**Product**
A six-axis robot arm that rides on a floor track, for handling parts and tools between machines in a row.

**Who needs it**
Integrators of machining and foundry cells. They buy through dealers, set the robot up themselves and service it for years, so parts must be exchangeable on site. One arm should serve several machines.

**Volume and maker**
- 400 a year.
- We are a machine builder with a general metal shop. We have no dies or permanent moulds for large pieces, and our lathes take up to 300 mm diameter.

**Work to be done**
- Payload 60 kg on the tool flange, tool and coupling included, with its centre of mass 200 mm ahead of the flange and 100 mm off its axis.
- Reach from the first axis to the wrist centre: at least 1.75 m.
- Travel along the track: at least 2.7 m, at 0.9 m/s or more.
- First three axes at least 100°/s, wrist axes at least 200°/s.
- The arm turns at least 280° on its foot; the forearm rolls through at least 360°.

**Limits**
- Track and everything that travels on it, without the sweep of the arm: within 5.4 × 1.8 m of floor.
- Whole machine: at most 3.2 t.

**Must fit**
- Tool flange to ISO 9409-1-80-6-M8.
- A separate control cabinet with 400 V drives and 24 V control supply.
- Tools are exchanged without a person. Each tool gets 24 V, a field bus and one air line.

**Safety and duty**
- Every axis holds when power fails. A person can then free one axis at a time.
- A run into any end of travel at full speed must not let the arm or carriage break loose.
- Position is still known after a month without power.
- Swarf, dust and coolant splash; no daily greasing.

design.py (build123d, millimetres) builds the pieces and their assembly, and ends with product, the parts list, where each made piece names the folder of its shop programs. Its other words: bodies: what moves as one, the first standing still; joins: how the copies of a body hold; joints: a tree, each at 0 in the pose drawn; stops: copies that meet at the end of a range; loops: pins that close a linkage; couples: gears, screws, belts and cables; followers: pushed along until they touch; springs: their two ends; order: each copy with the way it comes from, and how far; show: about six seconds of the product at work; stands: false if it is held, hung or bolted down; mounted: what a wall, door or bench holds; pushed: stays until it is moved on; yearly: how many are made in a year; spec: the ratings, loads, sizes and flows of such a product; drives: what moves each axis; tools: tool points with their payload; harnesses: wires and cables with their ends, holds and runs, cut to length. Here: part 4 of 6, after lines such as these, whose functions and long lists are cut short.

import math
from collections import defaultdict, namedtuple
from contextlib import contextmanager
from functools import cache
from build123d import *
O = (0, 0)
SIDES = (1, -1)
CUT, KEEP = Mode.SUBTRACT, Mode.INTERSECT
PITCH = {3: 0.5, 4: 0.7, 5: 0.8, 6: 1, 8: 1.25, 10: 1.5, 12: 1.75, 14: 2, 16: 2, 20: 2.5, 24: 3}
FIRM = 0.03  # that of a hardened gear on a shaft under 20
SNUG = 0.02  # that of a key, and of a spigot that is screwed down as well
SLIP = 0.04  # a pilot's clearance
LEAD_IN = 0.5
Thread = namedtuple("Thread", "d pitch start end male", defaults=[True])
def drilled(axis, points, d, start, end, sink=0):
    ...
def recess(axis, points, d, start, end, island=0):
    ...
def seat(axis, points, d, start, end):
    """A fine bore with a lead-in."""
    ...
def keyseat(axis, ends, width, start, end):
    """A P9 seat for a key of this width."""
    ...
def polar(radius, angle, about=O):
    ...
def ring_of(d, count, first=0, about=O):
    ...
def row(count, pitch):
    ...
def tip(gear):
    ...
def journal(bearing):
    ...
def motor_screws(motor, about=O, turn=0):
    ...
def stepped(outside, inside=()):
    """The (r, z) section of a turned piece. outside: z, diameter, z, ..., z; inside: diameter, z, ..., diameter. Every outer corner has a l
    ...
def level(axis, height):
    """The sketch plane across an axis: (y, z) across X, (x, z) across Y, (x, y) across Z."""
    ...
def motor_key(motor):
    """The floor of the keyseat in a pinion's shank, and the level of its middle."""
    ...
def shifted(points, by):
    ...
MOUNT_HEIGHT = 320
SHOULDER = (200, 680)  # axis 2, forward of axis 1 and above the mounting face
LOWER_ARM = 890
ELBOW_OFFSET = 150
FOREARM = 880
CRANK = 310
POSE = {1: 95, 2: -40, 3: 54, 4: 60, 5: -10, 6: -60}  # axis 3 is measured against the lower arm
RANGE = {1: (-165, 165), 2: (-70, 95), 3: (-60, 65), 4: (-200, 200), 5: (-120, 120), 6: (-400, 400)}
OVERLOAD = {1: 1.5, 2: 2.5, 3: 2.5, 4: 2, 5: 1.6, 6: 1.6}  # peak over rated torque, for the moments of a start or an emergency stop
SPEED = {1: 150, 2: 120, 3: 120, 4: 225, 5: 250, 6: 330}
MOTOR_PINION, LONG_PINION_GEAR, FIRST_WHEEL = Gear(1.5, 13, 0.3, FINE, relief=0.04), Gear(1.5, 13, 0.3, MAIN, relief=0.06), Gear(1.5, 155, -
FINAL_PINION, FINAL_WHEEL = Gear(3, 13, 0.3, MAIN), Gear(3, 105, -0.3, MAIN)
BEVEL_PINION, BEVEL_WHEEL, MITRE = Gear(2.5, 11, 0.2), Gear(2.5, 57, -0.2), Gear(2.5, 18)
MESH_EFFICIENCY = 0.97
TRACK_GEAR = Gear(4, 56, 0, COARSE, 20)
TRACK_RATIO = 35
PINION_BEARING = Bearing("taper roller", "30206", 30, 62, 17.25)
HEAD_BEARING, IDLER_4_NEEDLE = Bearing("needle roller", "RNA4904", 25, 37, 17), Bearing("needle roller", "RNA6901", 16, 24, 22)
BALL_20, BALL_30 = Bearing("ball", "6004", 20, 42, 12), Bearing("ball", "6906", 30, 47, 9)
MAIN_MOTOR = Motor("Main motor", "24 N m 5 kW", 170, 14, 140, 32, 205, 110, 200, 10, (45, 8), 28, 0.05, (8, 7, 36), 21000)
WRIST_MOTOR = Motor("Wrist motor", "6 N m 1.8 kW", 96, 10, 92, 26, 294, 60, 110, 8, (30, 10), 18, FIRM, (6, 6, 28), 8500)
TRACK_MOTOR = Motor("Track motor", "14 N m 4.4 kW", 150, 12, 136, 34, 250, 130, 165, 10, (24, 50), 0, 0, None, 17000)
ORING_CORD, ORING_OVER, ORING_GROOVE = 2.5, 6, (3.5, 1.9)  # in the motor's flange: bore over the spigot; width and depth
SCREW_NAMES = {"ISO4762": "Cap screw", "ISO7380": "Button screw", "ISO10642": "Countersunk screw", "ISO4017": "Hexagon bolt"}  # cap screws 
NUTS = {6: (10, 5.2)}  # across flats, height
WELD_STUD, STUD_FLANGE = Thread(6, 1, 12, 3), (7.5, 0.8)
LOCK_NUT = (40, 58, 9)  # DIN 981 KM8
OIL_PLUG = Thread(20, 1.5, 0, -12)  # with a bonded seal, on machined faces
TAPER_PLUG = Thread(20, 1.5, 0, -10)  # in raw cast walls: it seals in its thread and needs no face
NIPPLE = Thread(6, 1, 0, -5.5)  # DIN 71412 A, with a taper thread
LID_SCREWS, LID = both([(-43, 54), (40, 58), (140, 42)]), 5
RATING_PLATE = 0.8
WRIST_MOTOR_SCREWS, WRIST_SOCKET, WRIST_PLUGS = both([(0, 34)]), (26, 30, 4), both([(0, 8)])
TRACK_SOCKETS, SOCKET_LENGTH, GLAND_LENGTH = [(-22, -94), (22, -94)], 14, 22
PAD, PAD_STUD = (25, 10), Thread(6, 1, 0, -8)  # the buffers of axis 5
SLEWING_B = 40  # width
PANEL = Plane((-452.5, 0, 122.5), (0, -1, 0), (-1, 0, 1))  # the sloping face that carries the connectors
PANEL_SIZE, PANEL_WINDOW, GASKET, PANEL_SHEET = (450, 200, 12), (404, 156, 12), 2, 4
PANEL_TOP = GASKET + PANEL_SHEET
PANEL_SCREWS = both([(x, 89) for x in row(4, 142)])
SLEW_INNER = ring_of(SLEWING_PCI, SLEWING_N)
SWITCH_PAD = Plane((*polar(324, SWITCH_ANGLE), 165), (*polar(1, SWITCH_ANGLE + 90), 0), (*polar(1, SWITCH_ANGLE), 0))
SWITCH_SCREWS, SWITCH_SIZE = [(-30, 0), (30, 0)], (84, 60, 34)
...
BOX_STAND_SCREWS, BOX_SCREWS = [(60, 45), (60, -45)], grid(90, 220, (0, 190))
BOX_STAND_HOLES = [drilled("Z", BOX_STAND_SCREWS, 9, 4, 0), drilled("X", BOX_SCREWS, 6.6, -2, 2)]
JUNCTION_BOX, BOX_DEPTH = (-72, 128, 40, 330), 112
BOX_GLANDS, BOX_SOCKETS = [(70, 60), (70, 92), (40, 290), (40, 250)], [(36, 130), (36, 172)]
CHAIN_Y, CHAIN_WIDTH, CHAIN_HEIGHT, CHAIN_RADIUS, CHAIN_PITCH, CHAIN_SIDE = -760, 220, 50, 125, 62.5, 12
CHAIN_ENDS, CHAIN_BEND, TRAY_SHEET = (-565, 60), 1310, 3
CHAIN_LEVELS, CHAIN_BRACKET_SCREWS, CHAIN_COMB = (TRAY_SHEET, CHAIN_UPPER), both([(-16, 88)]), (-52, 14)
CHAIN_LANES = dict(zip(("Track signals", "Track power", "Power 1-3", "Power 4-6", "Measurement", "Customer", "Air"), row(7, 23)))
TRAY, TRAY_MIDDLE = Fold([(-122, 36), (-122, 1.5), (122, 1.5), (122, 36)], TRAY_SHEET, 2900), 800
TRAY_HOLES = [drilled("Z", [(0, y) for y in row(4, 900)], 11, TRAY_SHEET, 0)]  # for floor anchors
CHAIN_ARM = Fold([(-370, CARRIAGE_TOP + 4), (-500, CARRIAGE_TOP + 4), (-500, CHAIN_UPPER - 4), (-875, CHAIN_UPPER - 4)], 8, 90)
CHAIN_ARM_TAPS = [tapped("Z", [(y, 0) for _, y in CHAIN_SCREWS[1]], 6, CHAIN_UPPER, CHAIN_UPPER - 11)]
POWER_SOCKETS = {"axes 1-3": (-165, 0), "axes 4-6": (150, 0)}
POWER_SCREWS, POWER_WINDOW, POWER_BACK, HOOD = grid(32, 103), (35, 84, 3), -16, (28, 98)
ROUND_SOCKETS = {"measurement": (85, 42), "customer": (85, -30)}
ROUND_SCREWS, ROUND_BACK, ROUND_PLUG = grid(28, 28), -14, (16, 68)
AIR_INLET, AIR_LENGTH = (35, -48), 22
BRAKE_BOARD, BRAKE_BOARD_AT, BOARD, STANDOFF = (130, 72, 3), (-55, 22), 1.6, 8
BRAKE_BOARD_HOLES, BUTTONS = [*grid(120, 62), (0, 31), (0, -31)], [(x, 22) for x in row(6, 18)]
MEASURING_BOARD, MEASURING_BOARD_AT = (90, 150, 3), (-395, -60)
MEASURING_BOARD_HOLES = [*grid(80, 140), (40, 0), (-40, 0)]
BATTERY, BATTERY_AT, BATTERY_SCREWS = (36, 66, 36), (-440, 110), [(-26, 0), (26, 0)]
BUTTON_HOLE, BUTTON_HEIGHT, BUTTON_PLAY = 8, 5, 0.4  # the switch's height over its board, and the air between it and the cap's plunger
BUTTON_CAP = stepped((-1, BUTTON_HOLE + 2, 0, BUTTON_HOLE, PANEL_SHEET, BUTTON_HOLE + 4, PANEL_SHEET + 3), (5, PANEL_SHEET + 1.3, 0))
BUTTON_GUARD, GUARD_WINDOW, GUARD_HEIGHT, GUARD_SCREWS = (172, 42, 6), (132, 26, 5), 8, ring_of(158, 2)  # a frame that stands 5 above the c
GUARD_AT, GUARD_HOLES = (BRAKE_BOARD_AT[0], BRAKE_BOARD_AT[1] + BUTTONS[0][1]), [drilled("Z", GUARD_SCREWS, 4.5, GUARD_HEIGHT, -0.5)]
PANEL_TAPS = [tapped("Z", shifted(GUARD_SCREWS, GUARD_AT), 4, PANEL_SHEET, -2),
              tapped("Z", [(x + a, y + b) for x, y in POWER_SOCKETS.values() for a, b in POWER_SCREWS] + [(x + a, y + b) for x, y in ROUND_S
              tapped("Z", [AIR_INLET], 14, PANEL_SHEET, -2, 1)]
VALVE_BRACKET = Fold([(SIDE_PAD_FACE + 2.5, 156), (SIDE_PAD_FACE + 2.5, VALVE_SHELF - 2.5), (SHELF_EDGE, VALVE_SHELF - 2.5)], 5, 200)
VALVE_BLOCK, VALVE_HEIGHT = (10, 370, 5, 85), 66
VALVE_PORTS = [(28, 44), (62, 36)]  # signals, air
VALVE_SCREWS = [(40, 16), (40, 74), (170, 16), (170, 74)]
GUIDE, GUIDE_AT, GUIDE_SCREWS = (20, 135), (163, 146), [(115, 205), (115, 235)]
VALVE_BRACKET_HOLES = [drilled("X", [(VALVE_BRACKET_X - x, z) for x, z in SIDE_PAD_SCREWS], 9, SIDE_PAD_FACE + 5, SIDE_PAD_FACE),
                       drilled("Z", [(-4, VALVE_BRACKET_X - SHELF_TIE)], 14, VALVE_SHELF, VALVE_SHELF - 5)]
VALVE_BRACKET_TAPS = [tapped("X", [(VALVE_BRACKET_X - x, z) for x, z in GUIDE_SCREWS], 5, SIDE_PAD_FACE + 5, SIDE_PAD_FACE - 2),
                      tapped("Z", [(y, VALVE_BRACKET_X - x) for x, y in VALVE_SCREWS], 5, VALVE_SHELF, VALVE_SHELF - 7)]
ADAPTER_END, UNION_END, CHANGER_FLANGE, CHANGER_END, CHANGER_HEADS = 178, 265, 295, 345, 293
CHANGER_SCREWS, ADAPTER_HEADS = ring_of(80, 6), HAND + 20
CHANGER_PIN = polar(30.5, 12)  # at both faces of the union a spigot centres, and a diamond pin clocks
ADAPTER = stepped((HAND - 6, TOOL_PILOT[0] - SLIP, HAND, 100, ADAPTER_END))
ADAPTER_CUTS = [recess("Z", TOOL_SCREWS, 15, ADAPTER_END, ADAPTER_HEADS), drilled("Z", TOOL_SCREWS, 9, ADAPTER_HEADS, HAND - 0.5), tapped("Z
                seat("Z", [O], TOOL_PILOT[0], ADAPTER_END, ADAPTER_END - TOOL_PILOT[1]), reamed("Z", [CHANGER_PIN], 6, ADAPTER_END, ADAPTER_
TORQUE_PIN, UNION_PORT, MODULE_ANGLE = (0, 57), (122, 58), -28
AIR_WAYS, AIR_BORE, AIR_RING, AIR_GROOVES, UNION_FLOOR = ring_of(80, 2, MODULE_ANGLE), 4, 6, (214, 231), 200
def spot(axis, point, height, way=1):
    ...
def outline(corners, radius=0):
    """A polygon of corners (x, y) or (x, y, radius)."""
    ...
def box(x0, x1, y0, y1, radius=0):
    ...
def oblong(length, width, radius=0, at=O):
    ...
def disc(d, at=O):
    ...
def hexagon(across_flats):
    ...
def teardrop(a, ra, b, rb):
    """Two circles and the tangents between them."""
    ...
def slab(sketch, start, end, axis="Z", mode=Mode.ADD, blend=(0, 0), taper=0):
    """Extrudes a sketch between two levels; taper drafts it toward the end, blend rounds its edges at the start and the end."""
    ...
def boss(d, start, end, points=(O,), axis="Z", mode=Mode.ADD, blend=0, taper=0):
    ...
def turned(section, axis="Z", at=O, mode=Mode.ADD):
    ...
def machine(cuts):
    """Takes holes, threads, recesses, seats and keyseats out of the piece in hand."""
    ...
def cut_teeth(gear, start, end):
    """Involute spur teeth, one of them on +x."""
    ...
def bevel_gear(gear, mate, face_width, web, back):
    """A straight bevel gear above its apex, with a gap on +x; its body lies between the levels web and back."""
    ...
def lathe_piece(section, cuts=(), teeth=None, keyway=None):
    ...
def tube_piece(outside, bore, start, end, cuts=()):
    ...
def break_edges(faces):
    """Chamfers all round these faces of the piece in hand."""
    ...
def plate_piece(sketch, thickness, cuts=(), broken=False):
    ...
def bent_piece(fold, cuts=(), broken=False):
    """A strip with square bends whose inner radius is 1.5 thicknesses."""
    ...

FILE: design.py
def make_bevel_pinion():
    end, middle, half = FOREARM - SIDE_END - LEAD_IN, FOREARM - (SIDE_END + WRIST_FLOOR) / 2, (SIDE_KEY[2] - SIDE_KEY[0]) / 2
    with BuildPart() as pinion:
        bevel_gear(BEVEL_PINION, BEVEL_WHEEL, BEVEL_FACE, 50, -PINION_SEAT)
        turned(stepped((-PINION_SEAT - 4, HEAD_BEARING.bore - FIRM, -TAIL_SEAT, journal(BALL_20), end)))
        machine([keyseat("X", [(0, middle - half), (0, middle + half)], SIDE_KEY[0], BALL_20.bore, SIDE_KEY_FLOOR), recess("Z", [O], 8, end, end - 17)])
    return pinion.part


def make_bevel_wheel():
    with BuildPart() as wheel:
        bevel_gear(BEVEL_WHEEL, BEVEL_PINION, BEVEL_FACE, BEVEL_WEB - SIDE_SHAFT, BEVEL_BACK - SIDE_SHAFT)
        boss(BALL_20.bore, 0, BEVEL_BACK, mode=CUT)
        boss(8.5, 0, BEVEL_BACK, TRUNNION_SCREWS, mode=CUT)
        boss(8 + SNUG, 0, BEVEL_BACK, BEVEL_DOWELS, mode=CUT)
    return wheel.part


def make_mitre_gear():
    with BuildPart() as gear:
        bevel_gear(MITRE, MITRE, MITRE_FACE, MITRE_WEB, MITRE_BACK - 1)
        boss(26, MITRE_BACK - 1, MITRE_BACK)  # the hub touches the bearing's inner ring only
        slab(oblong(SQUARE - FIRM, SQUARE - FIRM, 2), 0, MITRE_BACK, mode=CUT)
    return gear.part


# ---------------------------------------------------------------- track
def hollow_section(size, length, middle):
    width, height, wall, corner = size
    slab(oblong(width, height, corner, middle), -length / 2, length / 2, "X")
    slab(oblong(width - 2 * wall, height - 2 * wall, corner - wall, middle), -length / 2, length / 2, "X", CUT)


def make_bed_beam():
    with BuildPart() as beam:
        hollow_section(BEAM, BEAM_LENGTH, (0, SLEEPER_TOP + BEAM[1] / 2))
        split(bisect_by=level("Z", BED_TOP), keep=Keep.BOTTOM)
        break_edges(beam.faces().filter_by(Plane.YZ))
        machine(BEAM_CUTS)
    return beam.part


def make_guard_beam():
    with BuildPart() as beam:
        hollow_section(GUARD, BEAM_LENGTH, (0, GUARD[1] / 2))
        break_edges(beam.faces().filter_by(Plane.YZ))
    return beam.part


def make_sleeper():
    with BuildPart() as sleeper:
        slab(box(-SLEEPER[0] / 2, SLEEPER[0] / 2, *SLEEPER_ENDS), SLEEPER_TOP - SLEEPER[1], SLEEPER_TOP)
        break_edges(sleeper.faces())
        machine(SLEEPER_HOLES)
    return sleeper.part


def make_levelling_foot():
    with BuildPart() as foot:
        turned([(0, 0), (FOOT_PAD[0] / 2, 0), (FOOT_PAD[0] / 2, 5), (10, FOOT_PAD[1]), (10, 42), (0, 42)])
        slab(hexagon(13), 42, 50)
    return foot.part


def make_deck_sheet():
    return plate_piece(oblong(*DECK_SHEET[:2], 3, (-DECK_SHIFT, 0)), DECK_SHEET[2], [drilled("Z", DECK_HOLES, 7, DECK_SHEET[2], 0)], broken=True)


def end_plate_outline():
    half = BEAM_Y - BEAM[0] / 2
    side = [(END_NOTCH[0], SLEEPER_TOP), (*END_NOTCH, 10), (half, END_NOTCH[1]), (half, END_PLATE_TOP, 30)]
    return outline([(s * y, *rest) for s in SIDES for y, *rest in side[::s]])


def make_end_plate():
    return plate_piece(end_plate_outline(), END_PLATE, END_PLATE_CUTS, broken=True)


def make_buffer():
    return lathe_piece([(0, -20), (6, -20), (6, 0), (BUFFER[0] / 2, 0), (BUFFER[0] / 2 - 6, BUFFER[1], 6), (0, BUFFER[1])])


def make_rack_seat():
    with BuildPart() as bar:
        slab(box(-RACK_LENGTH / 2, RACK_LENGTH / 2, -RACK_SEAT, 0), SLEEPER_TOP, RACK_FOOT)
        machine(RACK_SEAT_CUTS)
    return bar.part


def make_rack():
    m, slope = TRACK_GEAR.module, math.tan(math.radians(TRACK_GEAR.pressure))
    half = RACK_PITCH / 4 + TRACK_GEAR.play / 2
    gap = [(s * (half + h * m * slope), -RACK_LINE - h * m) for s in SIDES for h in (-1.25, 1.05)[::s]]
    with BuildPart() as rack:
        slab(box(-RACK_LENGTH / 2, RACK_LENGTH / 2, -RACK, 0), 0, RACK)
        with GridLocations(RACK_PITCH, 1, RACK_TEETH + 1, 1):
            add(Solid.extrude(outline(gap), (0, 0, RACK)), mode=CUT)
        machine(RACK_CUTS)
    return rack.part


def rail_outline(play=0):
    return outline([(s * (y + play), z + play * (z > RAIL_HEIGHT - 2)) for s in SIDES for y, z in RAIL_SECTION[::s]])


def make_rail():
    with BuildPart() as rail:
        slab(rail_outline(), -RAIL_LENGTH / 2, RAIL_LENGTH / 2, "X")
        machine([recess("Z", RAIL_SCREWS, 14, RAIL_HEIGHT, RAIL_HEADS), drilled("Z", RAIL_SCREWS, 9, RAIL_HEADS, 0)])
    return rail.part


def make_rail_block():
    with BuildPart() as block:
        slab(oblong(105.8, 68), 7.5, BLOCK_HEIGHT)
        slab(oblong(105.8, 100), BLOCK_HEIGHT - 18, BLOCK_HEIGHT)
        slab(oblong(138.2, 66), 7.5, BLOCK_HEIGHT - 2)
        boss(12, BLOCK_HEIGHT - 2, BLOCK_HEIGHT, ring_of(2 * BLOCK_PORT, 2))  # sealed ports; both are pierced
        boss(3, BLOCK_HEIGHT, RAIL_HEIGHT, ring_of(2 * BLOCK_PORT, 2), mode=CUT)
        slab(rail_outline(0.05), -70, 70, "X", CUT)
        boss(10, BLOCK_HEIGHT, BLOCK_HEIGHT - 18, BLOCK_SCREWS, mode=CUT)
    return block.part


def carriage_outline():
    return Face(box(*CARRIAGE, -CARRIAGE_SIDE, CARRIAGE_SIDE, 25).outer_wire(), [box(*HATCH).outer_wire()])


def make_carriage_plate():
    return plate_piece(carriage_outline(), CARRIAGE_THICKNESS, CARRIAGE_CUTS + CARRIAGE_TAPS, broken=True)


def make_hatch_cover():
    return plate_piece(outline(HATCH_COVER, 6), HATCH_SHEET, [drilled("Z", HATCH_SCREWS, 7, HATCH_SHEET, 0)], broken=True)


def make_home_flag():
    return plate_piece(oblong(*HOME_FLAG[:2]), HOME_FLAG[2])


def make_home_switch():
    top = CARRIAGE_TOP - BED_TOP - DECK_SHEET[2] - HOME_FLAG[2] - SWITCH_GAP
    with BuildPart() as switch:
        boss(HOME_THREAD.d, 0, HOME_THREAD.end)
        slab(hexagon(17), top, top + 4)  # its lock nut
    return switch.part


def make_drive_bracket():
    return plate_piece(outline(DRIVE_BRACKET_OUTLINE), DRIVE_BRACKET, DRIVE_BRACKET_CUTS, broken=True)


def make_gusset():
    return plate_piece(outline(GUSSET), GUSSET_THICKNESS, GUSSET_TAPS, broken=True)


def make_stop_block():
    return plate_piece(outline(STOP_BLOCK_FACE, 6), STOP_BLOCK, STOP_BLOCK_CUTS)


def make_riser_post():
    return lathe_piece(POST)


def riser_outline():
    return Face(outline(RISER_OUTLINE, 25).outer_wire(), [disc(50, HOSE_WAY).outer_wire()])


def make_riser_plate():
    return plate_piece(riser_outline(), RISER, RISER_CUTS, broken=True)


def gearbox_wheels():
    return 190, 2 * math.dist(DRIVE_INPUT, DRIVE_OUTPUT) - 191


def make_track_gearbox():
    (front, rear), (low, high), half = GEARBOX, GEARBOX_LEVELS, GEARBOX_WIDTH / 2
    with BuildPart() as case:
        slab(box(front, rear - 10, DRIVE_Y - half, DRIVE_Y + half, 16), low, high, blend=(5, 5))
        slab(box(front + 55, rear - 10, DRIVE_Y - half - 3, DRIVE_Y + half + 3, 12), low - 34, high - 14, blend=(4, 2))
        slab(box(front - 4, front + 70, DRIVE_Y - 30, DRIVE_Y + 30, 12), low - 38, low + 30, blend=(4, 3))
        slab(box(DRIVE_Y - half - 6, DRIVE_Y + half + 6, *GEARBOX_FOOT, 10), rear - 22, rear, "X")
        turned([(0, high), (94, high), (94, high + 16), (76, high + 20, 4), (72, TRACK_MOTOR_FACE - 14), (0, TRACK_MOTOR_FACE - 14)], at=DRIVE_INPUT)
        boss(14, high + 16, TRACK_MOTOR_FACE - 14, ring_of(146, 8, 22.5, DRIVE_INPUT))
        boss(14, high + 16, high + 27, ring_of(170, 4, 45, DRIVE_INPUT), blend=1)
        boss(20, front + 1, front - 9, [(DRIVE_Y, low + 44)], "X", blend=2)
        slab(oblong(116, 32, 2, (DRIVE_Y, high - 25)), front, front - RATING_PLATE, "X")
        slab(oblong(TRACK_MOTOR.flange + 4, TRACK_MOTOR.flange + 4, 14, DRIVE_INPUT), TRACK_MOTOR_FACE - 16, TRACK_MOTOR_FACE)
        slab(teardrop(DRIVE_INPUT, 90, DRIVE_OUTPUT, 98), low + 15, high - 25, mode=CUT)
        boss(TRACK_MOTOR.spigot, TRACK_MOTOR_FACE, TRACK_MOTOR_FACE - 10, [DRIVE_INPUT], mode=CUT)
        boss(50.08, TRACK_MOTOR_FACE, low + 20, [DRIVE_INPUT], mode=CUT)
        boss(60.08, low - 40, high - 30, [DRIVE_OUTPUT], mode=CUT)
        boss(10, TRACK_MOTOR_FACE, TRACK_MOTOR_FACE - 16, motor_screws(TRACK_MOTOR, DRIVE_INPUT), mode=CUT)
        boss(12, rear, rear - 22, GEARBOX_SCREWS, "X", CUT)
        boss(8, high, high - 16, stand_feet(), mode=CUT)
    return case.part


def stand_feet():
    return [(BOX_STAND_AT[0] + y, BOX_STAND_AT[1] - x) for x, y in BOX_STAND_SCREWS]


def make_gearbox_input():
    low, high = GEARBOX_LEVELS
    return lathe_piece(stepped((low + 15.1, 50, high - 55, gearbox_wheels()[1], high - 25.1, 50, TRACK_MOTOR_FACE - 12)), [recess("Z", [O], TRACK_MOTOR.nose[0] - SNUG, TRACK_MOTOR_FACE, TRACK_MOTOR_FACE - 52)])


def make_gearbox_output():
    low, high = GEARBOX_LEVELS
    ends = [(0, SHAFT_END + 4 + TRACK_KEY[0] / 2), (0, SHAFT_END + 4 + TRACK_KEY[2] - TRACK_KEY[0] / 2)]
    return lathe_piece(stepped((SHAFT_END, OUTPUT_SHAFT, 150, 60, low + 15.1, 76, high - 55, gearbox_wheels()[0], high - 25.1)),
                       [recess("Z", [O], 12, SHAFT_END, SHAFT_END + 28), keyseat("X", ends, TRACK_KEY[0], 26, 19.5)])


def make_track_pinion():
    return lathe_piece(TRACK_PINION, teeth=TRACK_PINION_TEETH, keyway=TRACK_KEYWAY)


def make_end_washer():
    return lathe_piece(END_WASHER)


def make_box_stand():
    return bent_piece(BOX_STAND, BOX_STAND_HOLES, broken=True)


def make_junction_box():
    left, right, low, high = JUNCTION_BOX
    with BuildPart() as case:
        slab(box(left, right, low, high, 4), 2, BOX_DEPTH - 18, "X")
        slab(box(left + 3, right - 3, low + 3, high - 3, 3), BOX_DEPTH - 18, BOX_DEPTH - 15, "X")
        slab(box(left, right, low, high, 4), BOX_DEPTH - 15, BOX_DEPTH, "X", blend=(0, 3))
        slab(box(left + 5, right - 5, low + 5, high - 5), 14, BOX_DEPTH - 2, "X", CUT)
        boss(6, 2, 12, BOX_SCREWS, "X", CUT)
        boss(22, right, right + GLAND_LENGTH, BOX_GLANDS, "Y", blend=4)
        boss(26, right, right + SOCKET_LENGTH, BOX_SOCKETS, "Y")
        slab(oblong(56, 40, 4, (52, 274)), BOX_DEPTH, BOX_DEPTH + 5, "X")  # the brake release switch
        slab(oblong(40, 10, 3, (52, 274)), BOX_DEPTH + 5, BOX_DEPTH + 22, "X")
        slab(box(-40, 42, low + 4, low + 28, 2), BOX_DEPTH, BOX_DEPTH + 1.5, "X")
    return case.part


def chain_run(end, links):
    """Links of the energy chain, from one of its end brackets."""
    half, inner, high, x, z = CHAIN_WIDTH / 2, CHAIN_WIDTH / 2 - CHAIN_SIDE, CHAIN_HEIGHT / 2, CHAIN_ENDS[end], CHAIN_LEVELS[end]
    straight = [Pos(x + (k + 0.5) * CHAIN_PITCH, CHAIN_Y, z + high) * Rot(0, 180 * end, 0) for k in range(round((CHAIN_BEND - x) / CHAIN_PITCH))]
    with BuildPart(mode=Mode.PRIVATE) as link:
        for s in SIDES:
            slab(oblong(CHAIN_PITCH - 12, CHAIN_HEIGHT), s * inner, s * half, "Y")
            slab(oblong(36, 26, 0, (-CHAIN_PITCH / 2, 0)), s * (inner + 2), s * (half - 2), "Y")
            slab(oblong(18, 5, 0, (0, s * (high - 2.5))), -inner, inner, "Y")
    with BuildPart() as run:
        add([place * link.part for place in straight + links])
        slab(box(x - 50, x, CHAIN_Y - half, CHAIN_Y + half), z, z + CHAIN_HEIGHT, mode=CUT)
        for s in SIDES:
            slab(box(x, x + 8, z, z + CHAIN_HEIGHT), CHAIN_Y + s * inner, CHAIN_Y + s * half, "Y")
        if links:
            slab(box(CHAIN_BEND - 50, CHAIN_BEND - 6, CHAIN_Y - half, CHAIN_Y + half), 0, CHAIN_RADIUS, mode=CUT)
    return run.part


def make_lower_chain_run():
    return chain_run(0, [])


def make_upper_chain_run():
    count, hub = round(math.pi * CHAIN_RADIUS / CHAIN_PITCH), Pos(CHAIN_BEND, CHAIN_Y, TRAY_SHEET + CHAIN_HEIGHT / 2 + CHAIN_RADIUS)
    return chain_run(1, [hub * Rot(0, -90 - a, 0) * Pos(0, 0, 3 - CHAIN_RADIUS) for a in row(count, 180 / count)])


def make_chain_bracket():
    half, inner = CHAIN_WIDTH / 2, CHAIN_WIDTH / 2 - CHAIN_SIDE
    with BuildPart() as bracket:
        slab(box(-60, 0, -half, half), 0, CHAIN_HEIGHT)
        slab(box(-60, 0, -inner, inner), 5, CHAIN_HEIGHT, mode=CUT)
        slab(box(-38, -30, 0, CHAIN_COMB[1] + 2), -inner, inner, "Y")
        for y in CHAIN_LANES.values():  # a tooth for each cable's tie
            slab(oblong(28, 4, 0, CHAIN_COMB), y - 4, y + 4, "Y")
        boss(7.8, 0, 5, CHAIN_BRACKET_SCREWS, mode=CUT)
    return bracket.part


def make_chain_tray():
    return bent_piece(TRAY, TRAY_HOLES, broken=True)


def make_chain_arm():
    return bent_piece(CHAIN_ARM, CHAIN_ARM_TAPS, broken=True)


def make_lubricator_stand():
    return bent_piece(OILER_STAND, OILER_STAND_HOLES)


def make_lubricator():
    r, high = OILER[0] / 2, OILER[1]
    return lathe_piece([(0, -14), (5, -14), (5, 0), (12, 0), (r - 1, 12), (r - 1, high - 22), (r, high - 22), (r, high, 8), (0, high)])


def make_pinion_lubricator():
    with BuildPart() as oiler:
        boss(10, -14, 0)
        boss(20, 0, 30)
        turned([(0, -110), (7, -110), (7, -45), (26, -30), (26, 66, 8), (0, 66)], "Y", (0, 50))
    return oiler.part


def make_metering_tee():
    with BuildPart() as tee:
        slab(oblong(28, 20, 3), 0, 8 - TEE_HEIGHT)
        boss(10, 8 - TEE_HEIGHT, -TEE_HEIGHT, TEE_OUTLETS, blend=1)
        boss(10, 0, -15, mode=CUT)
    return tee.part


def make_hose_elbow():
    with BuildPart() as elbow:
        boss(6, -6, 0)
        slab(hexagon(10), 0, 5)
        boss(9, 5, 16, blend=2)
        boss(8, 0, 16, [(0, 11)], "X", blend=1)
    return elbow.part


def make_hose_clip():
    with BuildPart() as clip:
        slab(box(-6, 6, 0, CLIP_SCREW[1] + 6), 0, 2)
        slab(outline([(-4, 0), (4, 0), (4, 8, 3), (-4, 8, 3)]), -6, 6, "X")
        boss(OIL_HOSE, -6, 6, [(0, 4)], "X", CUT)
        boss(5.3, 0, 2, [CLIP_SCREW], mode=CUT)
    return clip.part


def make_felt_pinion_axle():
    (_, low, high), (reach, inlet) = FELT_TEETH, FELT_INLET
    with BuildPart() as axle:
        turned(stepped((low - 4, 22, low - 0.1, FELT_BORE - 0.08, 0, 10, GUSSET_THICKNESS)))
        slab(hexagon(17), 0, high + 0.1)
        boss(9, 0, -reach, [(0, inlet)], "Y", blend=1)
        for start, end, at, axis in ((-reach, 1, (0, inlet), "Y"), (inlet + 2, (low + high) / 2 - 2, O, "Z"), (-FELT_BORE, FELT_BORE, (0, (low + high) / 2), "X")):  # the oil's way
            boss(3 if axis == "Z" else 2, start, end, [at], axis, CUT)
    return axle.part


def make_felt_pinion():
    with BuildPart() as felt:
        add(tube_piece(tip(FELT_TEETH[0]), FELT_BORE, *FELT_TEETH[1:]))
        cut_teeth(*FELT_TEETH)
    return felt.part


def make_nut(d):
    across, high = NUTS[d]
    return plate_piece(hexagon(across), high, [recess("Z", [O], d, high, 0)])


def make_weld_stud():
    return lathe_piece(stepped((0, *STUD_FLANGE, WELD_STUD.d, WELD_STUD.start)))


def make_grease_nipple():
    with BuildPart() as nipple:
        turned([(0, NIPPLE.end), (NIPPLE.d / 2, NIPPLE.end), (NIPPLE.d / 2, 3), (2.2, 6), (3.25, 7.5), (2, 10.5), (0, 10.5)])
        slab(hexagon(7), 0, 3)
    return nipple.part

# ---------------------------------------------------------------- connectors, boards and switch
def make_connector_plate():
    with BuildPart() as plate:
        slab(oblong(*PANEL_SIZE), 0, PANEL_SHEET)
        break_edges(plate.faces().filter_by(Plane.XY))
        for at in POWER_SOCKETS.values():
            slab(oblong(*POWER_WINDOW, at), 0, PANEL_SHEET, mode=CUT)
        for points, d in ((PANEL_SCREWS, 6.6), (ROUND_SOCKETS.values(), 24), (shifted(BRAKE_BOARD_HOLES, BRAKE_BOARD_AT), 3.4), (shifted(BUTTONS, BRAKE_BOARD_AT), BUTTON_HOLE)):
            boss(d, 0, PANEL_SHEET, points, mode=CUT)
        machine(PANEL_TAPS)
    return plate.part


def make_button_guard():
    return plate_piece(Face(oblong(*BUTTON_GUARD).outer_wire(), [oblong(*GUARD_WINDOW).outer_wire()]), GUARD_HEIGHT, GUARD_HOLES)


def make_panel_gasket():
    return plate_piece(Face(oblong(*PANEL_SIZE).outer_wire(), [oblong(*PANEL_WINDOW).outer_wire()]), GASKET, [drilled("Z", PANEL_SCREWS, 6.6, GASKET, 0)])


def make_power_socket():
    with BuildPart() as socket:
        slab(oblong(44, 114, 5), 0, 4)
        slab(oblong(43, 92, 5), 4, HOOD[0])
        slab(oblong(34, 78, 3), POWER_BACK, 0)
        boss(4.5, 0, 4, POWER_SCREWS, mode=CUT)
    return socket.part


def make_power_hood():
    with BuildPart() as hood:
        slab(outline([(-46, HOOD[0]), (46, HOOD[0]), (46, HOOD[1] - 24), (20, HOOD[1], 8), (-46, HOOD[1], 8)]), -21.5, 21.5, "X")
        boss(32, HOOD[1], HOOD[1] + GLAND_LENGTH, [(0, -14)], blend=5)
    return hood.part


def make_signal_socket():
    with BuildPart() as socket:
        slab(oblong(37, 37, 4), 0, 3)
        boss(23, ROUND_BACK, ROUND_PLUG[0])
        boss(4.5, 0, 3, ROUND_SCREWS, mode=CUT)
    return socket.part


def make_signal_plug():
    return lathe_piece(stepped((ROUND_PLUG[0], 28, 34, 25, 56, 20, ROUND_PLUG[1])))


def make_air_fitting():
    with BuildPart() as fitting:
        turned(stepped((-AIR_LENGTH, 12.5, -8, 14, AIR_LENGTH), (4,)))
        slab(hexagon(19), 0, 7)
        boss(4, 0, 7, mode=CUT)
    return fitting.part


def make_standoff():
    return plate_piece(hexagon(5.5), STANDOFF, [recess("Z", [O], 3, STANDOFF, 0)])


def make_brake_release_board():
    return plate_piece(oblong(*BRAKE_BOARD), BOARD, [drilled("Z", BRAKE_BOARD_HOLES, 3.2, BOARD, 0)])


def make_measurement_board():
    return plate_piece(oblong(*MEASURING_BOARD), BOARD, [drilled("Z", MEASURING_BOARD_HOLES, 3.2, BOARD, 0)])


def make_button_cap():
    with BuildPart() as cap:
        turned(BUTTON_CAP)
        boss(3, BUTTON_HEIGHT + BUTTON_PLAY - STANDOFF, PANEL_SHEET + 2)
    return cap.part


def make_battery():
    with BuildPart() as battery:
        slab(oblong(*BATTERY[:2], 4), 0, BATTERY[2], blend=(0, 3))
        slab(oblong(64, 16, 4), 0, 6)
        boss(3.4, 0, 6, BATTERY_SCREWS, mode=CUT)
    return battery.part


def make_position_switch():
    (length, height, depth), face = SWITCH_SIZE, CAM_FOOT - CAM_SWITCH_GAP - SWITCH_PAD.origin.Z
    with BuildPart() as switch:
        slab(oblong(length, 36, 4), 0, 4)
        slab(box(-20, 20, -16, height - 8, 4), 0, depth, blend=(0, 3))
        slab(box(-9, 9, face - SWITCH_HEAD, face, 1), 0, -65)  # its sensing head looks up at the cam ring
        boss(14, depth, depth + 14, [(0, 20)], blend=3)
        boss(6.6, 0, 4, SWITCH_SCREWS, mode=CUT)
    return switch.part


# ---------------------------------------------------------------- dress and tool changer
def make_valve_bracket():
    return bent_piece(VALVE_BRACKET, VALVE_BRACKET_HOLES + VALVE_BRACKET_TAPS)


def make_valve_block():
    rear, front, right, left = VALVE_BLOCK
    middle = (right + left) / 2
    with BuildPart() as block:
        slab(box(*VALVE_BLOCK, 3), 0, 20)
        slab(box(rear, rear + 60, right + 19, left - 19, 3), 20, 48)
        for x in row(4, 20):
            slab(oblong(18, left - right - 6, 2, (118 + x, middle)), 20, VALVE_HEIGHT - 6)
        for x in row(3, 60):
            slab(oblong(57, left - right - 2, 3, (front - 91 + x, middle)), 20, VALVE_HEIGHT, blend=(0, 2))
        boss(20, 48, 100, [(rear + 14, middle), (rear + 44, middle)], blend=3)  # silencers
        boss(36, rear, rear - GLAND_LENGTH, [(middle, 27)], "X", blend=3)
        boss(14, front - 4, front + 6, VALVE_PORTS, "X")
        boss(5.5, 0, 20, VALVE_SCREWS, mode=CUT)
    return block.part


def make_conduit_guide():
    start, end = GUIDE
    face = SIDE_PAD_FACE + VALVE_BRACKET.thickness
    with BuildPart() as guide:
        slab(outline([(face, 250), (face, 158), (140, 150), (150, 168), (face + 8, 190), (face + 8, 250)]), 98, 132, "X")
        turned([(0, start), (31, start, 4), (31, start + 30), (28, start + 34), (28, end - 42), (31, end - 38), (31, end, 2), (0, end)], "X", GUIDE_AT)
        turned([(0, start), (25, start), (19, start + 25), (19, end - 25), (26, end), (0, end)], "X", GUIDE_AT, CUT)
        boss(5.5, face, face + 8, GUIDE_SCREWS, "Y", CUT)
    return guide.part


def make_changer_adapter():
    return lathe_piece(ADAPTER, ADAPTER_CUTS)


def air_way(at, face, turn, reach):
    """A bore from a face to the level turn, and from there along the radius to this distance from the axis."""
    boss(AIR_BORE + 1, face, turn + math.copysign(AIR_BORE, turn - face), [at], mode=CUT)
    boss(AIR_BORE, math.hypot(*at), reach, axis=Plane((0, 0, turn), z_dir=(*at, 0)), mode=CUT)


def make_union_rotor():
    pilot = TOOL_PILOT[0] - SLIP
    with BuildPart() as rotor:
        turned(stepped((ADAPTER_END - 6, pilot, ADAPTER_END, 100, 205, 112, 240, 100, UNION_END, pilot, UNION_END + 6), (0, UNION_FLOOR, 42)))
        machine([drilled("Z", CHANGER_SCREWS, 9, UNION_END, ADAPTER_END), recess("Z", [CHANGER_PIN], 6, ADAPTER_END, ADAPTER_END + 11), recess("Z", [CHANGER_PIN], 6, UNION_END, UNION_END - 10),
                 recess("Z", AIR_WAYS, AIR_RING + 2 * ORING_CORD, UNION_END, UNION_END - ORING_GROOVE[1])])
        for at, groove in zip(AIR_WAYS, AIR_GROOVES):
            air_way(at, UNION_END, groove, 57)
    return rotor.part


def make_union_stator():
    with BuildPart() as stator:
        turned(stepped((ADAPTER_END + 2, 160, UNION_END - 3), (100.08, 204.9, 112.2, 240.1, 100.08)))
        for z in row(4, 17):
            slab(box(60, 144, 16, 80, 5), 222 + z - 7, 222 + z + 7)
        slab(box(62, 141, 19, 77, 4), 190, 254)
        boss(36, 190, 190 - GLAND_LENGTH, [UNION_PORT], blend=3)
        boss(8.2, ADAPTER_END, ADAPTER_END + 22, [polar(TORQUE_PIN[1], 90 - POSE[6])], mode=CUT)
    return stator.part


def make_tool_changer():
    with BuildPart() as changer:
        turned(stepped((UNION_END, 168, CHANGER_FLANGE, 122, CHANGER_END - 12, 128, CHANGER_END)))
        boss(56, CHANGER_END, CHANGER_END - 24, mode=CUT)
        boss(40, CHANGER_END - 24, CHANGER_END - 4, blend=6)  # the locking piston
        boss(9, CHANGER_END, CHANGER_END - 8, ring_of(110, 12, 15), mode=CUT)
        boss(12, CHANGER_FLANGE, CHANGER_FLANGE + 7, ring_of(148, 6, 20), blend=1)
        slab(oblong(52, 34, 6, (0, -86)), UNION_END + 2, CHANGER_FLANGE + 8, blend=(3, 3))
        machine([recess("Z", CHANGER_SCREWS, 15, CHANGER_END, CHANGER_HEADS), drilled("Z", CHANGER_SCREWS, 9, CHANGER_HEADS, UNION_END),
                 seat("Z", [O], TOOL_PILOT[0], UNION_END, UNION_END + TOOL_PILOT[1]), recess("Z", [CHANGER_PIN], 6, UNION_END, UNION_END + 11)])
        add(Rot(0, 0, MODULE_ANGLE) * Solid.make_box(20, 80, 60, Plane((74, -40, UNION_END - 5))), mode=CUT)
        for at, reach in zip(AIR_WAYS, (75, 10)):
            air_way(at, UNION_END, UNION_END + 20, reach)
        boss(40, UNION_END + 16, UNION_END + 24, mode=CUT)  # the room behind the piston
    return changer.part


def make_air_module():
    with BuildPart() as module:
        slab(box(74, 92, -42, 42, 4), UNION_END + 1, CHANGER_FLANGE + 18, blend=(2, 2))
    return module.part


def make_signal_module():
    with BuildPart() as module:
        slab(box(92, 104, -28, 28, 4), UNION_END + 18, CHANGER_FLANGE + 20, blend=(2, 2))
    return module.part


# ---------------------------------------------------------------- the list of pieces
IRON, ALLOY, BAR_ALLOY, SHEET_ALLOY = "ductile iron", "aluminium A356", "aluminium 6061-T6", "aluminium 5052-H32"
MILD, WELDABLE, C45, TOUGH, GEAR_STEEL = "mild steel S235", "structural steel S355", "steel C45", "alloy steel 42CrMo4", "case-hardening steel 16MnCr5"
ORANGE, BROWN, DARK, GREY, STEEL = "#e8701e paint", "#84603f paint", "#4a382c paint", "#b9bec4 paint", "steel"
MADE = {
    (IRON, ORANGE): "Base, Bearing carrier, Gearbox housing, Shoulder cover, Lower arm, Parallel arm, Tie rod, Balancer eye, Balancer bracket, Arm housing, Wrist fork, Tilt housing",
    (ALLOY, ORANGE): "Rear cover",
    (BAR_ALLOY, ORANGE): "Elbow cap, Motor plate, Wrist cover",
    (BAR_ALLOY, "black anodised aluminium"): "Changer adapter",
    (SHEET_ALLOY, ORANGE): "Motor lid, Rear plate",
    (GEAR_STEEL, STEEL): "Ring gear, Output gear, Slewing pinion shaft, Pinion shaft, First wheel, Motor pinion, Long motor pinion, Tube gear, Tube pinion shaft, Roll wheel, Tilt wheel, Turn wheel, "
                         "Roll pinion, Tilt pinion, Turn pinion, Tilt centre gear, Turn centre gear, Tilt side gear, Turn side gear",
    (TOUGH, STEEL): "Shoulder hub, Arm centre pin, Crank centre pin, Link pin, Elbow shaft, Piston rod, Stop pin, Roll stop pin, Drive trunnion, Support trunnion, Cross shaft, Tool flange, Tilt drive shaft, Turn drive shaft",
    (C45, STEEL): "Hub spacer, Clamp ring, Eye ring, Guide sleeve, Spring plate, Flange collar, Pinion spacer, Cable tube, Stop ring",
    (C45, "zinc steel"): "Link washer, End washer",
    (C45, "#6b5138 steel"): "Rack, Track pinion",
    (WELDABLE, ORANGE): "Forearm tube, Forearm flange, Balancer tube, Balancer rear cap, Balancer front cap, Nose ring",
    (MILD, "zinc steel"): "Cam ring, Tie bracket, Bottom plate, Lubricator stand, Box stand",
    (MILD, ORANGE): "Connector plate, Counterweight, Guard beam, Stop block, Button guard",
    (MILD, BROWN): "Bed beam, Sleeper, Deck sheet, End plate, Rack seat, Chain tray, Home flag",
    (MILD, DARK): "Carriage plate, Drive bracket, Gusset, Riser post, Riser plate, Chain arm, Hatch cover",
    (MILD, "black paint"): "Valve bracket",
    ("spring steel", "blackened steel"): "Balancer spring",
    ("rubber NBR", "#cf7a22 rubber"): "Damper, Arm buffer, Roll pad",
    ("rubber NBR", "black rubber"): "Panel gasket",
    ("FR4", "green plastic"): "Brake release board, Measurement board",
}
PIECES = {name: {"folder": name.lower().replace(" ", "_"), "material": material, "finish": finish} for (material, finish), names in MADE.items() for name in names.split(", ")}


def holes(d, points, start, end, axis="Z"):
    return [{"male": False, "d": d, "pitch": PITCH[d], "from": spot(axis, p, start).position, "to": spot(axis, p, end).position} for p in points]


def threads(*listed):
    return [{"male": t.male, "d": t.d, "pitch": t.pitch, "from": [0, 0, t.start], "to": [0, 0, t.end]} for t in listed]


def buy(name, what, finish=None, grams=None, material=None, **more):
    PIECES[name] = {key: value for key, value in {"bought": what, "finish": finish, "grams": grams, "material": material, **more}.items() if value}
    return name


for name, listed in {"Roll stop pin": [ROLL_PIN_THREAD], "Balancer tube": BALANCER_TUBE_THREADS, "Balancer rear cap": REAR_CAP_THREADS, "Balancer front cap": FRONT_CAP_THREADS,
                     "Piston rod": PISTON_ROD_THREADS, "Elbow shaft": [ELBOW_THREAD],
                     "Balancer eye": [Thread(*ROD_THREAD, EYE_NECK - RUN_OUT, EYE_NECK - 34, False)], "Spring plate": [Thread(*ROD_THREAD, -RUN_OUT, -PISTON_HEIGHT, False)]}.items():
    PIECES[name]["threads"] = threads(*listed)
PIECES["Arm housing"]["threads"] = holes(ROLL_PIN_THREAD.d, [ROLL_STOP], ROLL_PIN_RELIEF - ROLL_STOP_FACE, -ROLL_PIN_THREAD.start - ROLL_STOP_FACE, "Y")

SLEWING = "bolted crossed roller bearing 210 x 380 x 40, static 281 kN"
RAILS = f"profile rail and carriage 35, long flanged, {RAIL_LENGTH} long, 60.2 kN"
REDUCER = f"parallel-shaft helical gearbox, {TRACK_RATIO} to 1, 820 N m, with servo adapter"
POWER_PAIR, SIGNAL_PAIR = "modular heavy-duty connector size 16B, 12 poles 690 V 40 A, 20 poles 250 V 10 A, bulkhead and hood", "M23 signal connector, 12 poles, flange socket and plug"
UNION, CHANGER = "rotary union with slip ring, 2 air ways, 4 signals", "tool changer, robot side, 100 kg, locked by springs and released by air, with face ports and wired air and signal modules"
buy("Slewing inner ring", SLEWING, "ground steel", 9405, "bearing steel", threads=holes(12, SLEW_INNER, SLEWING_B, 0))
buy("Slewing outer ring", SLEWING, "ground steel", 11895, "bearing steel")
buy("Wear sleeve", "seal wear sleeve 395 x 400 x 22, hard-chromed and plunge ground, with lead-in", "ground steel", 470, "steel")
buy("Rail", RAILS, "#8a7458 steel", 27200, "bearing steel")
buy("Rail block", RAILS, "ground steel", 2060, "bearing steel", threads=holes(10, BLOCK_SCREWS, BLOCK_HEIGHT, BLOCK_HEIGHT - 18))
buy("Levelling foot", "levelling foot M20, pad 80", "zinc steel", 420, "steel", threads=threads(Thread(20, 2.5, FOOT_PAD[1], 42)))
buy("Buffer", "cellular polyurethane buffer 80 x 80, 1.5 kJ, with M12 stud", "black rubber", 400, "rubber", threads=threads(Thread(12, 1.75, 0, -20)))
buy("Track gearbox", REDUCER, GREY, 34000, "cast iron", threads=[*holes(10, motor_screws(TRACK_MOTOR, DRIVE_INPUT), TRACK_MOTOR_FACE, TRACK_MOTOR_FACE - 16),
    *holes(12, GEARBOX_SCREWS, GEARBOX[1], GEARBOX[1] - 22, "X"), *holes(8, stand_feet(), GEARBOX_LEVELS[1], GEARBOX_LEVELS[1] - 16)])
buy("Gearbox input", REDUCER, STEEL, 5000, "steel")
buy("Gearbox output", REDUCER, STEEL, 9000, "steel", threads=holes(12, [O], SHAFT_END, SHAFT_END + 28))
buy("Junction box", "steel terminal box 290 x 200 x 110, wired, with brake release switch, two M23 sockets and motor leads", "#d8d6bc paint", 3600, "steel", threads=holes(6, BOX_SCREWS, 2, 12, "X"))
CHAIN = "energy chain 196 x 40 inside, R125, 56 links, with end brackets"
buy("Lower chain run", CHAIN, "#3a2a24 plastic", 4200, "PA6-GF30")
buy("Upper chain run", CHAIN, "#3a2a24 plastic", 3600, "PA6-GF30")
buy("Chain bracket", CHAIN, "#3a2a24 plastic", 180, "PA6-GF30")
buy("Lubricator", "automatic lubricator 125 ml, M10", "white plastic", 230, "PA6", threads=threads(Thread(10, 1.5, 0, -14)))
buy("Pinion lubricator", "automatic drip lubricator 120 ml, side stud M10", "white plastic", 260, "PA6", threads=threads(Thread(10, 1.5, 0, -14)))
buy("Stop pad", "polyurethane buffer 25 x 10, 90 Shore A, with M6 stud", "black rubber", 12, "rubber", threads=threads(PAD_STUD))
buy("Back pad", "rubber buffer 50 x 10, with M6 stud", "black rubber", 30, "rubber", threads=threads(PAD_STUD))
buy("Circlip", "shaft circlip DIN 471 100 x 3, groove 96.5 x 3.15", "blackened spring steel", 51, "spring steel")
buy("Earth screw", "ISO7380 M6x30", "zinc steel")
buy("Nut M6", "ISO4032 M6")
buy("Metering tee", "metering tee M10, two push-in outlets for 4 mm hose", "blackened steel", 70, "brass", threads=holes(10, [O], 0, -15))
buy("Hose elbow", "swivel push-in elbow M6 for 4 mm hose", "nickel", 9, "brass", threads=threads(Thread(6, 1, 0, -6)))
buy("Hose clip", "P-clip for 4 mm hose", "zinc steel", 3, "steel")
FELT_UNIT = "felt lubricating pinion, module 4, 18 teeth, on a drilled axle with stud M10 and an inlet for 4 mm hose"
buy("Felt pinion axle", FELT_UNIT, "zinc steel", 150, "steel", threads=threads(Thread(10, 1.5, 0, GUSSET_THICKNESS)))
buy("Felt pinion", FELT_UNIT, "dark grey felt", 60, "felt")
buy("Home switch", "inductive switch M12x1, 4 mm range, 24 V, with lock nut and lead", "nickel", 45, "brass", threads=threads(HOME_THREAD._replace(end=61)))
buy("Weld stud", "threaded weld stud ISO 13918 PT M6x12", "copper", 2.4, MILD, threads=threads(WELD_STUD))
buy("Grease nipple", "grease nipple DIN 71412 A M6", "zinc steel", 3, "steel", threads=threads(NIPPLE))
buy("Lock nut", "slotted round nut DIN 981 KM8, M40x1.5", STEEL, 85, "steel", threads=threads(Thread(LOCK_NUT[0], 1.5, 0, LOCK_NUT[2], False)))
buy("Oil plug", "screw plug DIN 910 M20x1.5 with bonded seal", ORANGE, 60, "steel", threads=threads(OIL_PLUG))
buy("Taper plug", "socket pipe plug DIN 906 M20x1.5 taper, coated with thread sealant", ORANGE, 20, "steel", threads=threads(TAPER_PLUG))
buy("Power socket", POWER_PAIR, "#9a9c94 paint", 260, "aluminium")
buy("Power hood", POWER_PAIR, "#9a9c94 paint", 380, "aluminium")
buy("Signal socket", SIGNAL_PAIR, "nickel", 50, "zinc")
buy("Signal plug", SIGNAL_PAIR, "nickel", 110, "zinc")
buy("Air fitting", "push-in bulkhead fitting for 6 mm hose, M14x1", "nickel", 30, "brass", threads=threads(Thread(14, 1, 0, -8)))
buy("Button cap", "rubber sealing cap with plunger for a push button, snaps into an 8 mm hole in 4 mm plate", "black rubber", 0.5, "rubber")
buy("Standoff", "hexagon standoff M3 x 8, tapped through", "nickel", 1.3, "brass", threads=holes(3, [O], STANDOFF, 0))
buy("Battery", "lithium battery pack 3.6 V 17 Ah in a holder, with lead", "black plastic", 130, "ABS")
buy("Position switch", "inductive position switch, flush head, 3 mm range, 24 V", "aluminium", 280, "zinc")
buy("Valve block", "valve terminal 24 V, four 5/2 valves, with bus node", "#dcdedb paint", 2400, "aluminium")
buy("Conduit guide", "sliding guide for conduit 21, with foot", "black plastic", 260, "PA6")
buy("Union rotor", UNION, STEEL, 1900, "aluminium")
buy("Union stator", UNION, "aluminium", 3100, "aluminium")
buy("Tool changer", CHANGER, "chrome", 3600, "aluminium")
buy("Air module", CHANGER, "black plastic", 150, "PA6")
buy("Signal module", CHANGER, "#2a62c0 plastic", 60, "PA6")

# ---------------------------------------------------------------- putting together: each call places copies, and notes their body, their joins and their step
# Screws, plugs and lock nuts go in with locking and sealing compound, and the faces of the oil rooms with flange sealant; neither is listed as a join
PLACES, BODIES, JOINS, JOINTS, LOOPS, COUPLES, DRIVES, STEPS = defaultdict(list), defaultdict(list), [], [], [], [], [], [[]]
FLIP = Rot(180, 0, 0)


def point(frame, *at):
    return (frame * Pos(*at)).position


def way(frame, *toward):
    return point(frame, *(toward or (0, 0, 1))) - frame.position


def copy_of(piece, body, place):
    PLACES[piece].append(place)
    BODIES[body].append(f"{piece}-{len(PLACES[piece])}")
    return BODIES[body][-1]


def step(copies, source, travel):
    if not STEPS[-1]:
        STEPS[-1].append({"put": copies})
    elif isinstance(source, list):
        STEPS[-1].append({"put": copies, "path": source})
    else:
        STEPS[-1].append({"put": copies, "from": source, "travel": travel})


def put(piece, body, place, source=1, travel=300, **joined):
    """source: a direction, or 1 or -1 for the piece's own z. Further words are joins: press=host."""
    name = copy_of(piece, body, place)
    step([name], way(place) * source if isinstance(source, int) else source, travel)
    JOINS.extend([name, host, kind] for kind, hosts in joined.items() for host in ([hosts] if isinstance(hosts, str) else hosts))
    return name


def put_all(parts, source, travel=300):
    names = [copy_of(*part) for part in parts]
    step(names, source, travel)
    return names


@contextmanager
def aside(name, source, travel=400):
    STEPS.append([])
    yield
    steps = STEPS.pop()
    first = not STEPS[-1]
    step([f"@{name}"], source, travel)
    STEPS[-1].insert(0 if first else -1, {"group": name, "steps": steps})


def pressed(*pair):
    JOINS.append([*pair, "press"])


def screws(d, length, body, frame, points, height, side=1, axis="Z", kind="ISO4762", finish=None, sunk=20, singly=False):
    name = buy(f"{'Painted ' + SCREW_NAMES[kind].lower() if finish else SCREW_NAMES[kind]} M{d}x{length}", f"{kind} M{d}x{length}", finish)
    parts = [(name, body, frame * spot(axis, p, height, side)) for p in points]
    for lot in [[part] for part in parts] if singly else [parts]:
        put_all(lot, way(lot[0][2]), length + sunk)


def dowels(d, length, body, frame, points, height, host, side=1, axis="Z", hardened=False):
    name = buy(f"Dowel {d}x{length}", *((f"hardened dowel pin ISO 8734 {d} x {length}", "ground steel", None, "bearing steel 100Cr6") if hardened else [f"ISO2338 {d}x{length}"]))
    places = [frame * spot(axis, p, height, side) for p in points]
    for pin in put_all([(name, body, place) for place in places], way(places[0]), length + 10):
        pressed(pin, host)


def diamond_pin(d, length, body, frame, at, height, host, side=1, pivot=O, source=1):
    """It keeps a piece from turning about the pilot or the round dowel at pivot, and leaves the distance from there free."""
    name = buy(f"Diamond pin {d}x{length}", f"diamond locating pin {d} x {length}, shank p6, head g6, hardened and ground", "ground steel", None, "bearing steel 100Cr6")
    place = frame * Pos(*at, height) * Rot(0, 0, math.degrees(math.atan2(at[1] - pivot[1], at[0] - pivot[0])))
    put(name, body, place if side > 0 else place * FLIP, source, length + 10, press=host)


def pin_pair(d, length, body, frame, points, height, host, side=1):
    """A round dowel at the first point, and a diamond pin at the second."""
    dowels(d, length, body, frame, points[:1], height, host, side)
    diamond_pin(d, length, body, frame, points[1], height, host, side, points[0])


def washers(d, body, places, wide=False):
    name = buy(f"Wide washer M{d}", f"wide washer DIN 9021 for M{d}", "zinc steel", round(d ** 3 / 84, 1), "steel") if wide else buy(f"Washer M{d}", f"ISO7089 M{d}")
    put_all([(name, body, place) for place in places], way(places[0]), 30)


def key(size, body, frame, floor, middle, shaft):
    name = buy("Key {}x{}x{}".format(*size), "parallel key DIN 6885 A {} x {} x {}".format(*size), STEEL, round(math.prod(size) * 0.0075, 1), "steel")
    put(name, body, frame * Pos(floor, 0, middle) * Rot(0, 90, 0), travel=20, press=shaft)


def seal(size, body, place, host, source=1, travel=300):
    name = buy("Shaft seal {}x{}".format(*size), "rotary shaft seal {} x {} x {}, type A, nbr".format(*size), "black rubber", round((size[1] ** 2 - size[0] ** 2) * size[2] * 0.0017), "rubber")
    return put(name, body, place, source, travel, **({"press": host} if host else {}))


def bearing(size, place, inner_body, outer_body, source=1, shaft=None, housing=None, travel=300):
    what = f"{size.kind} bearing {size.number}, {size.bore} x {size.outside} x {size.width}"
    grams = (128, 102) if size is PINION_BEARING else [round((size.outside ** 2 - size.bore ** 2) * size.width * 0.0024)] * 2
    rings = [buy(f"Bearing {size.number} {ring} ring", what, "ground steel", mass, "bearing steel 100Cr6") for ring, mass in zip(("inner", "outer"), grams)]
    inner, outer = put_all([(rings[0], inner_body, place), (rings[1], outer_body, place)], way(place) * source, travel)
    for ring, host in ((inner, shaft), (outer, housing)):
        if host:
            pressed(ring, host)
    return inner, outer


def roller_ring(size, place, body, host, source=1):
    """A bearing without an inner ring."""
    what = f"{size.kind} bearing {size.number}, {size.bore} x {size.outside} x {size.width}"
    return put(buy(f"Bearing {size.number}", what, "ground steel", round((size.outside ** 2 - size.bore ** 2) * size.width * 0.0042), "bearing steel 100Cr6"), body, place, source, press=host)


def shaft_bearing(n, place, host):
    """One bearing of an intermediate shaft, on the floor of its seat; gives the inner ring."""
    return bearing(PINION_BEARING, place, f"idler {n}", "frame", housing=host)[0]


def link_pin(body, frame, *hosts):
    pin = put("Link pin", body, frame, -1, 120, press=hosts)
    screws(6, 16, body, frame, PIN_SCREWS, LINK_BACK, -1, kind="ISO10642")
    return pin


def hinge(name, on, moves, frame, **more):
    JOINTS.append({"name": name, "type": "hinge", "on": on, "moves": moves, "at": frame.position, "axis": way(frame), **more})


def pinned(frame, *bodies):
    LOOPS.append({"between": list(bodies), "at": frame.position, "axis": way(frame)})


def main_axis(n, on, moves, frame, after=()):
    held = {f"axis {k}": 0 for k in POSE if k != n and n > 3} | dict(after)  # the controller holds the other axes while one of the wrist's runs
    hinge(f"axis {n}", on, moves, frame, range=[end - POSE[n] for end in RANGE[n]], **({"after": held} if held else {}))


def geared(body, on, frame, drive, ratio, *between, **more):
    hinge(body, on, body, frame)
    COUPLES.append({"follows": body, "drive": drive, "ratio": ratio, "between": list(between), **more})


def meshed(gear, turn, mate, bearing_angle):
    """How far a mate is turned that lies at this angle from a gear which is itself turned."""
    return bearing_angle + 180 + (180 - (turn - bearing_angle) * gear.teeth) / mate.teeth


def servo(motor, n, on, place, host_screws, pinion=None):
    """A motor with its O-ring and pinion goes onto its seat; gives case, rotor and pinion."""
    rotor_body = f"motor {n}"
    what, finish = f"AC servo motor {motor.rating}, 400 V, with resolver and 24 V brake", "#35261f paint" if motor is TRACK_MOTOR else ORANGE
    taps = {MAIN_MOTOR: holes(5, LID_SCREWS, motor.length, motor.length - 12), WRIST_MOTOR: holes(6, WRIST_MOTOR_SCREWS, motor.length, motor.length - 14)}.get(motor)
    parts = [(buy(f"{motor.name} {part}", what, look, round(share * motor.grams), material), body, pinion[1] if pinion and body == rotor_body else place) for part, look, share, material, body in (
        ("case", finish, 0.24, "aluminium", on), ("rotor", STEEL, 0.22, "steel", rotor_body), ("stator", "copper", 0.41, "steel", on),
        ("brake", "blackened steel", 0.12, "steel", on), ("resolver", "aluminium", 0.01, "steel", on))]
    PIECES[parts[0][0]].update({"threads": taps} if taps else {})
    with aside(f"motor {n} unit", way(place), 350):
        case, rotor, *_ = put_all(parts, None)
        bore = motor.spigot + ORING_OVER
        put(buy(f"O-ring {bore}", f"ORING {bore}x{ORING_CORD}"), on, place * Pos(0, 0, ORING_GROOVE[1] / 2), -1, 80)
        gear = None
        if pinion:
            with aside(f"pinion {n}", -way(place), 70):
                gear = put(pinion[0], rotor_body, pinion[1], press=rotor)  # frozen in, so that no force goes through the motor's bearings
                key(motor.key, rotor_body, pinion[1], *motor_key(motor), gear)
    screws(motor.screw, host_screws, on, place, motor_screws(motor), motor.plate, finish=None if motor is TRACK_MOTOR else ORANGE)
    if motor is MAIN_MOTOR:
        put("Motor lid", on, place * Pos(0, 0, motor.length), travel=30)
        screws(5, 14, on, place, LID_SCREWS, motor.length + LID, kind="ISO7380", finish=ORANGE)
    MOTORS[n] = (case, place)
    return case, rotor, gear


def drive(n, case, rotor, torque, stages, **more):
    rated = round(torque * math.prod(ratio * MESH_EFFICIENCY for ratio in stages), -1)
    DRIVES.append({"joint": f"axis {n}", "by": [case, rotor], "rated": rated, "peak": OVERLOAD[n] * rated, "speed": SPEED[n], "brake": True, **more})


MOTORS = {}
WORLD = Location()
BASE = Pos(0, 0, MOUNT_HEIGHT) * Rot(0, 0, 90)
FRAME = BASE * Rot(0, 0, POSE[1])
AXIS_2 = FRAME * Pos(SHOULDER[0], 0, SHOULDER[1])
ARM = AXIS_2 * Rot(0, POSE[2], 0)
PARALLEL = ARM * Rot(0, POSE[3], 0)
ROD = PARALLEL * Pos(-CRANK, ROD_Y, 0) * Rot(0, -POSE[3], 0)
UPPER = ARM * Pos(0, 0, LOWER_ARM) * Rot(0, POSE[3], 0)
CASE = UPPER * spot("X", AXIS_4, 0)
TUBE = CASE * Rot(0, 0, POSE[4])
WRIST = UPPER * Pos(FOREARM, 0, ELBOW_OFFSET) * Rot(POSE[4], 0, 0)
TILT = WRIST * Rot(0, POSE[5], 0)
NOSE_AXIS = TILT * spot("X", O, 0)
TOOL = NOSE_AXIS * Rot(0, 0, POSE[6])
BALANCER = FRAME * Pos(BALANCER_PIVOT[0], BALANCER_Y, BALANCER_PIVOT[1]) * Rot(0, math.degrees(math.atan2(PIN_IN_FRAME[0] - BALANCER_PIVOT[0], PIN_IN_FRAME[1] - BALANCER_PIVOT[1])), 0)
CONNECTORS = BASE * spot(PANEL, O, PANEL_TOP)
BOX_FRAME = Pos(*BOX_STAND_AT) * Rot(0, 0, -90)
CHAIN_BRACKETS = {body: Pos(x, CHAIN_Y, z) for body, x, z in zip(("bed", "carriage"), CHAIN_ENDS, CHAIN_LEVELS)}
TIE_BRACKETS = {name: FRAME * Pos(*at, DECK_PAD) * Rot(0, 0, turn) for name, (at, turn) in TIE_POSTS.items()}
ELBOW_BRACKET = CASE * Pos(*ELBOW_TIE, WRIST_MOTOR_FACE) * Rot(0, 0, -90) * FLIP
UP = Vector(0, 0, 1)
FINAL_RATIO, FIRST_RATIO = FINAL_WHEEL.teeth / FINAL_PINION.teeth, FIRST_WHEEL.teeth / MOTOR_PINION.teeth
SIDE_TURN = {n: toward + (gap + (180 - POSE[5] - turn) * BEVEL_WHEEL.teeth) / BEVEL_PINION.teeth for n, toward, gap, turn in ((5, 180, 180, 0), (6, 0, 540, CROSS_TURN))}  # each bevel pinion, in mesh

def build_bed():
    sleepers, beams = put_all([("Sleeper", "bed", Pos(x, 0, 0)) for x in SLEEPERS], UP), {}
    halves = [Pos(BED_MIDDLE + s * BEAM_LENGTH / 4, 0, 0) for s in SIDES]
    for turn in (0, 180):
        place = Pos(BED_MIDDLE, 0, 0) * Rot(0, 0, turn) * Pos(0, BEAM_Y, 0)
        beams[put("Bed beam", "bed", place, weld=sleepers)] = place
    put("Rack seat", "bed", Pos(RACK_START + RACK_LENGTH / 2, RACK_BACK, 0), weld=sleepers[:-1])
    put("Guard beam", "bed", Pos(BED_MIDDLE, GUARD_Y, SLEEPER_TOP), weld=sleepers)
    for s, under in zip(SIDES, (sleepers[-1], sleepers[0])):
        put("End plate", "bed", spot("X", O, BED_MIDDLE + s * (END_STOP + END_PLATE / 2) - END_PLATE / 2), UP, weld=[under, *beams])
    for beam, place in beams.items():
        dowels(8, 12, "bed", place, RAIL_PINS, BED_TOP - 7, beam)
    put_all([("Levelling foot", "bed", Pos(x, y, 0)) for x in SLEEPERS for _, y in FEET], -UP, 60)
    for s, half in zip(SIDES, halves):
        sheet = half * Rot(0, 0, 90 - 90 * s) * Pos(0, 0, BED_TOP)
        put("Deck sheet", "bed", sheet)
        screws(6, 12, "bed", sheet, DECK_HOLES, DECK_SHEET[2], kind="ISO7380")
        put("Buffer", "bed", spot("X", BUFFER_AT, BED_MIDDLE + s * END_STOP, -s), travel=40)
    put("Home flag", "bed", Pos(HOME_SWITCH[0] + TRAVEL[1] - 100, HOME_SWITCH[1], BED_TOP + DECK_SHEET[2]), weld="Deck sheet-1")
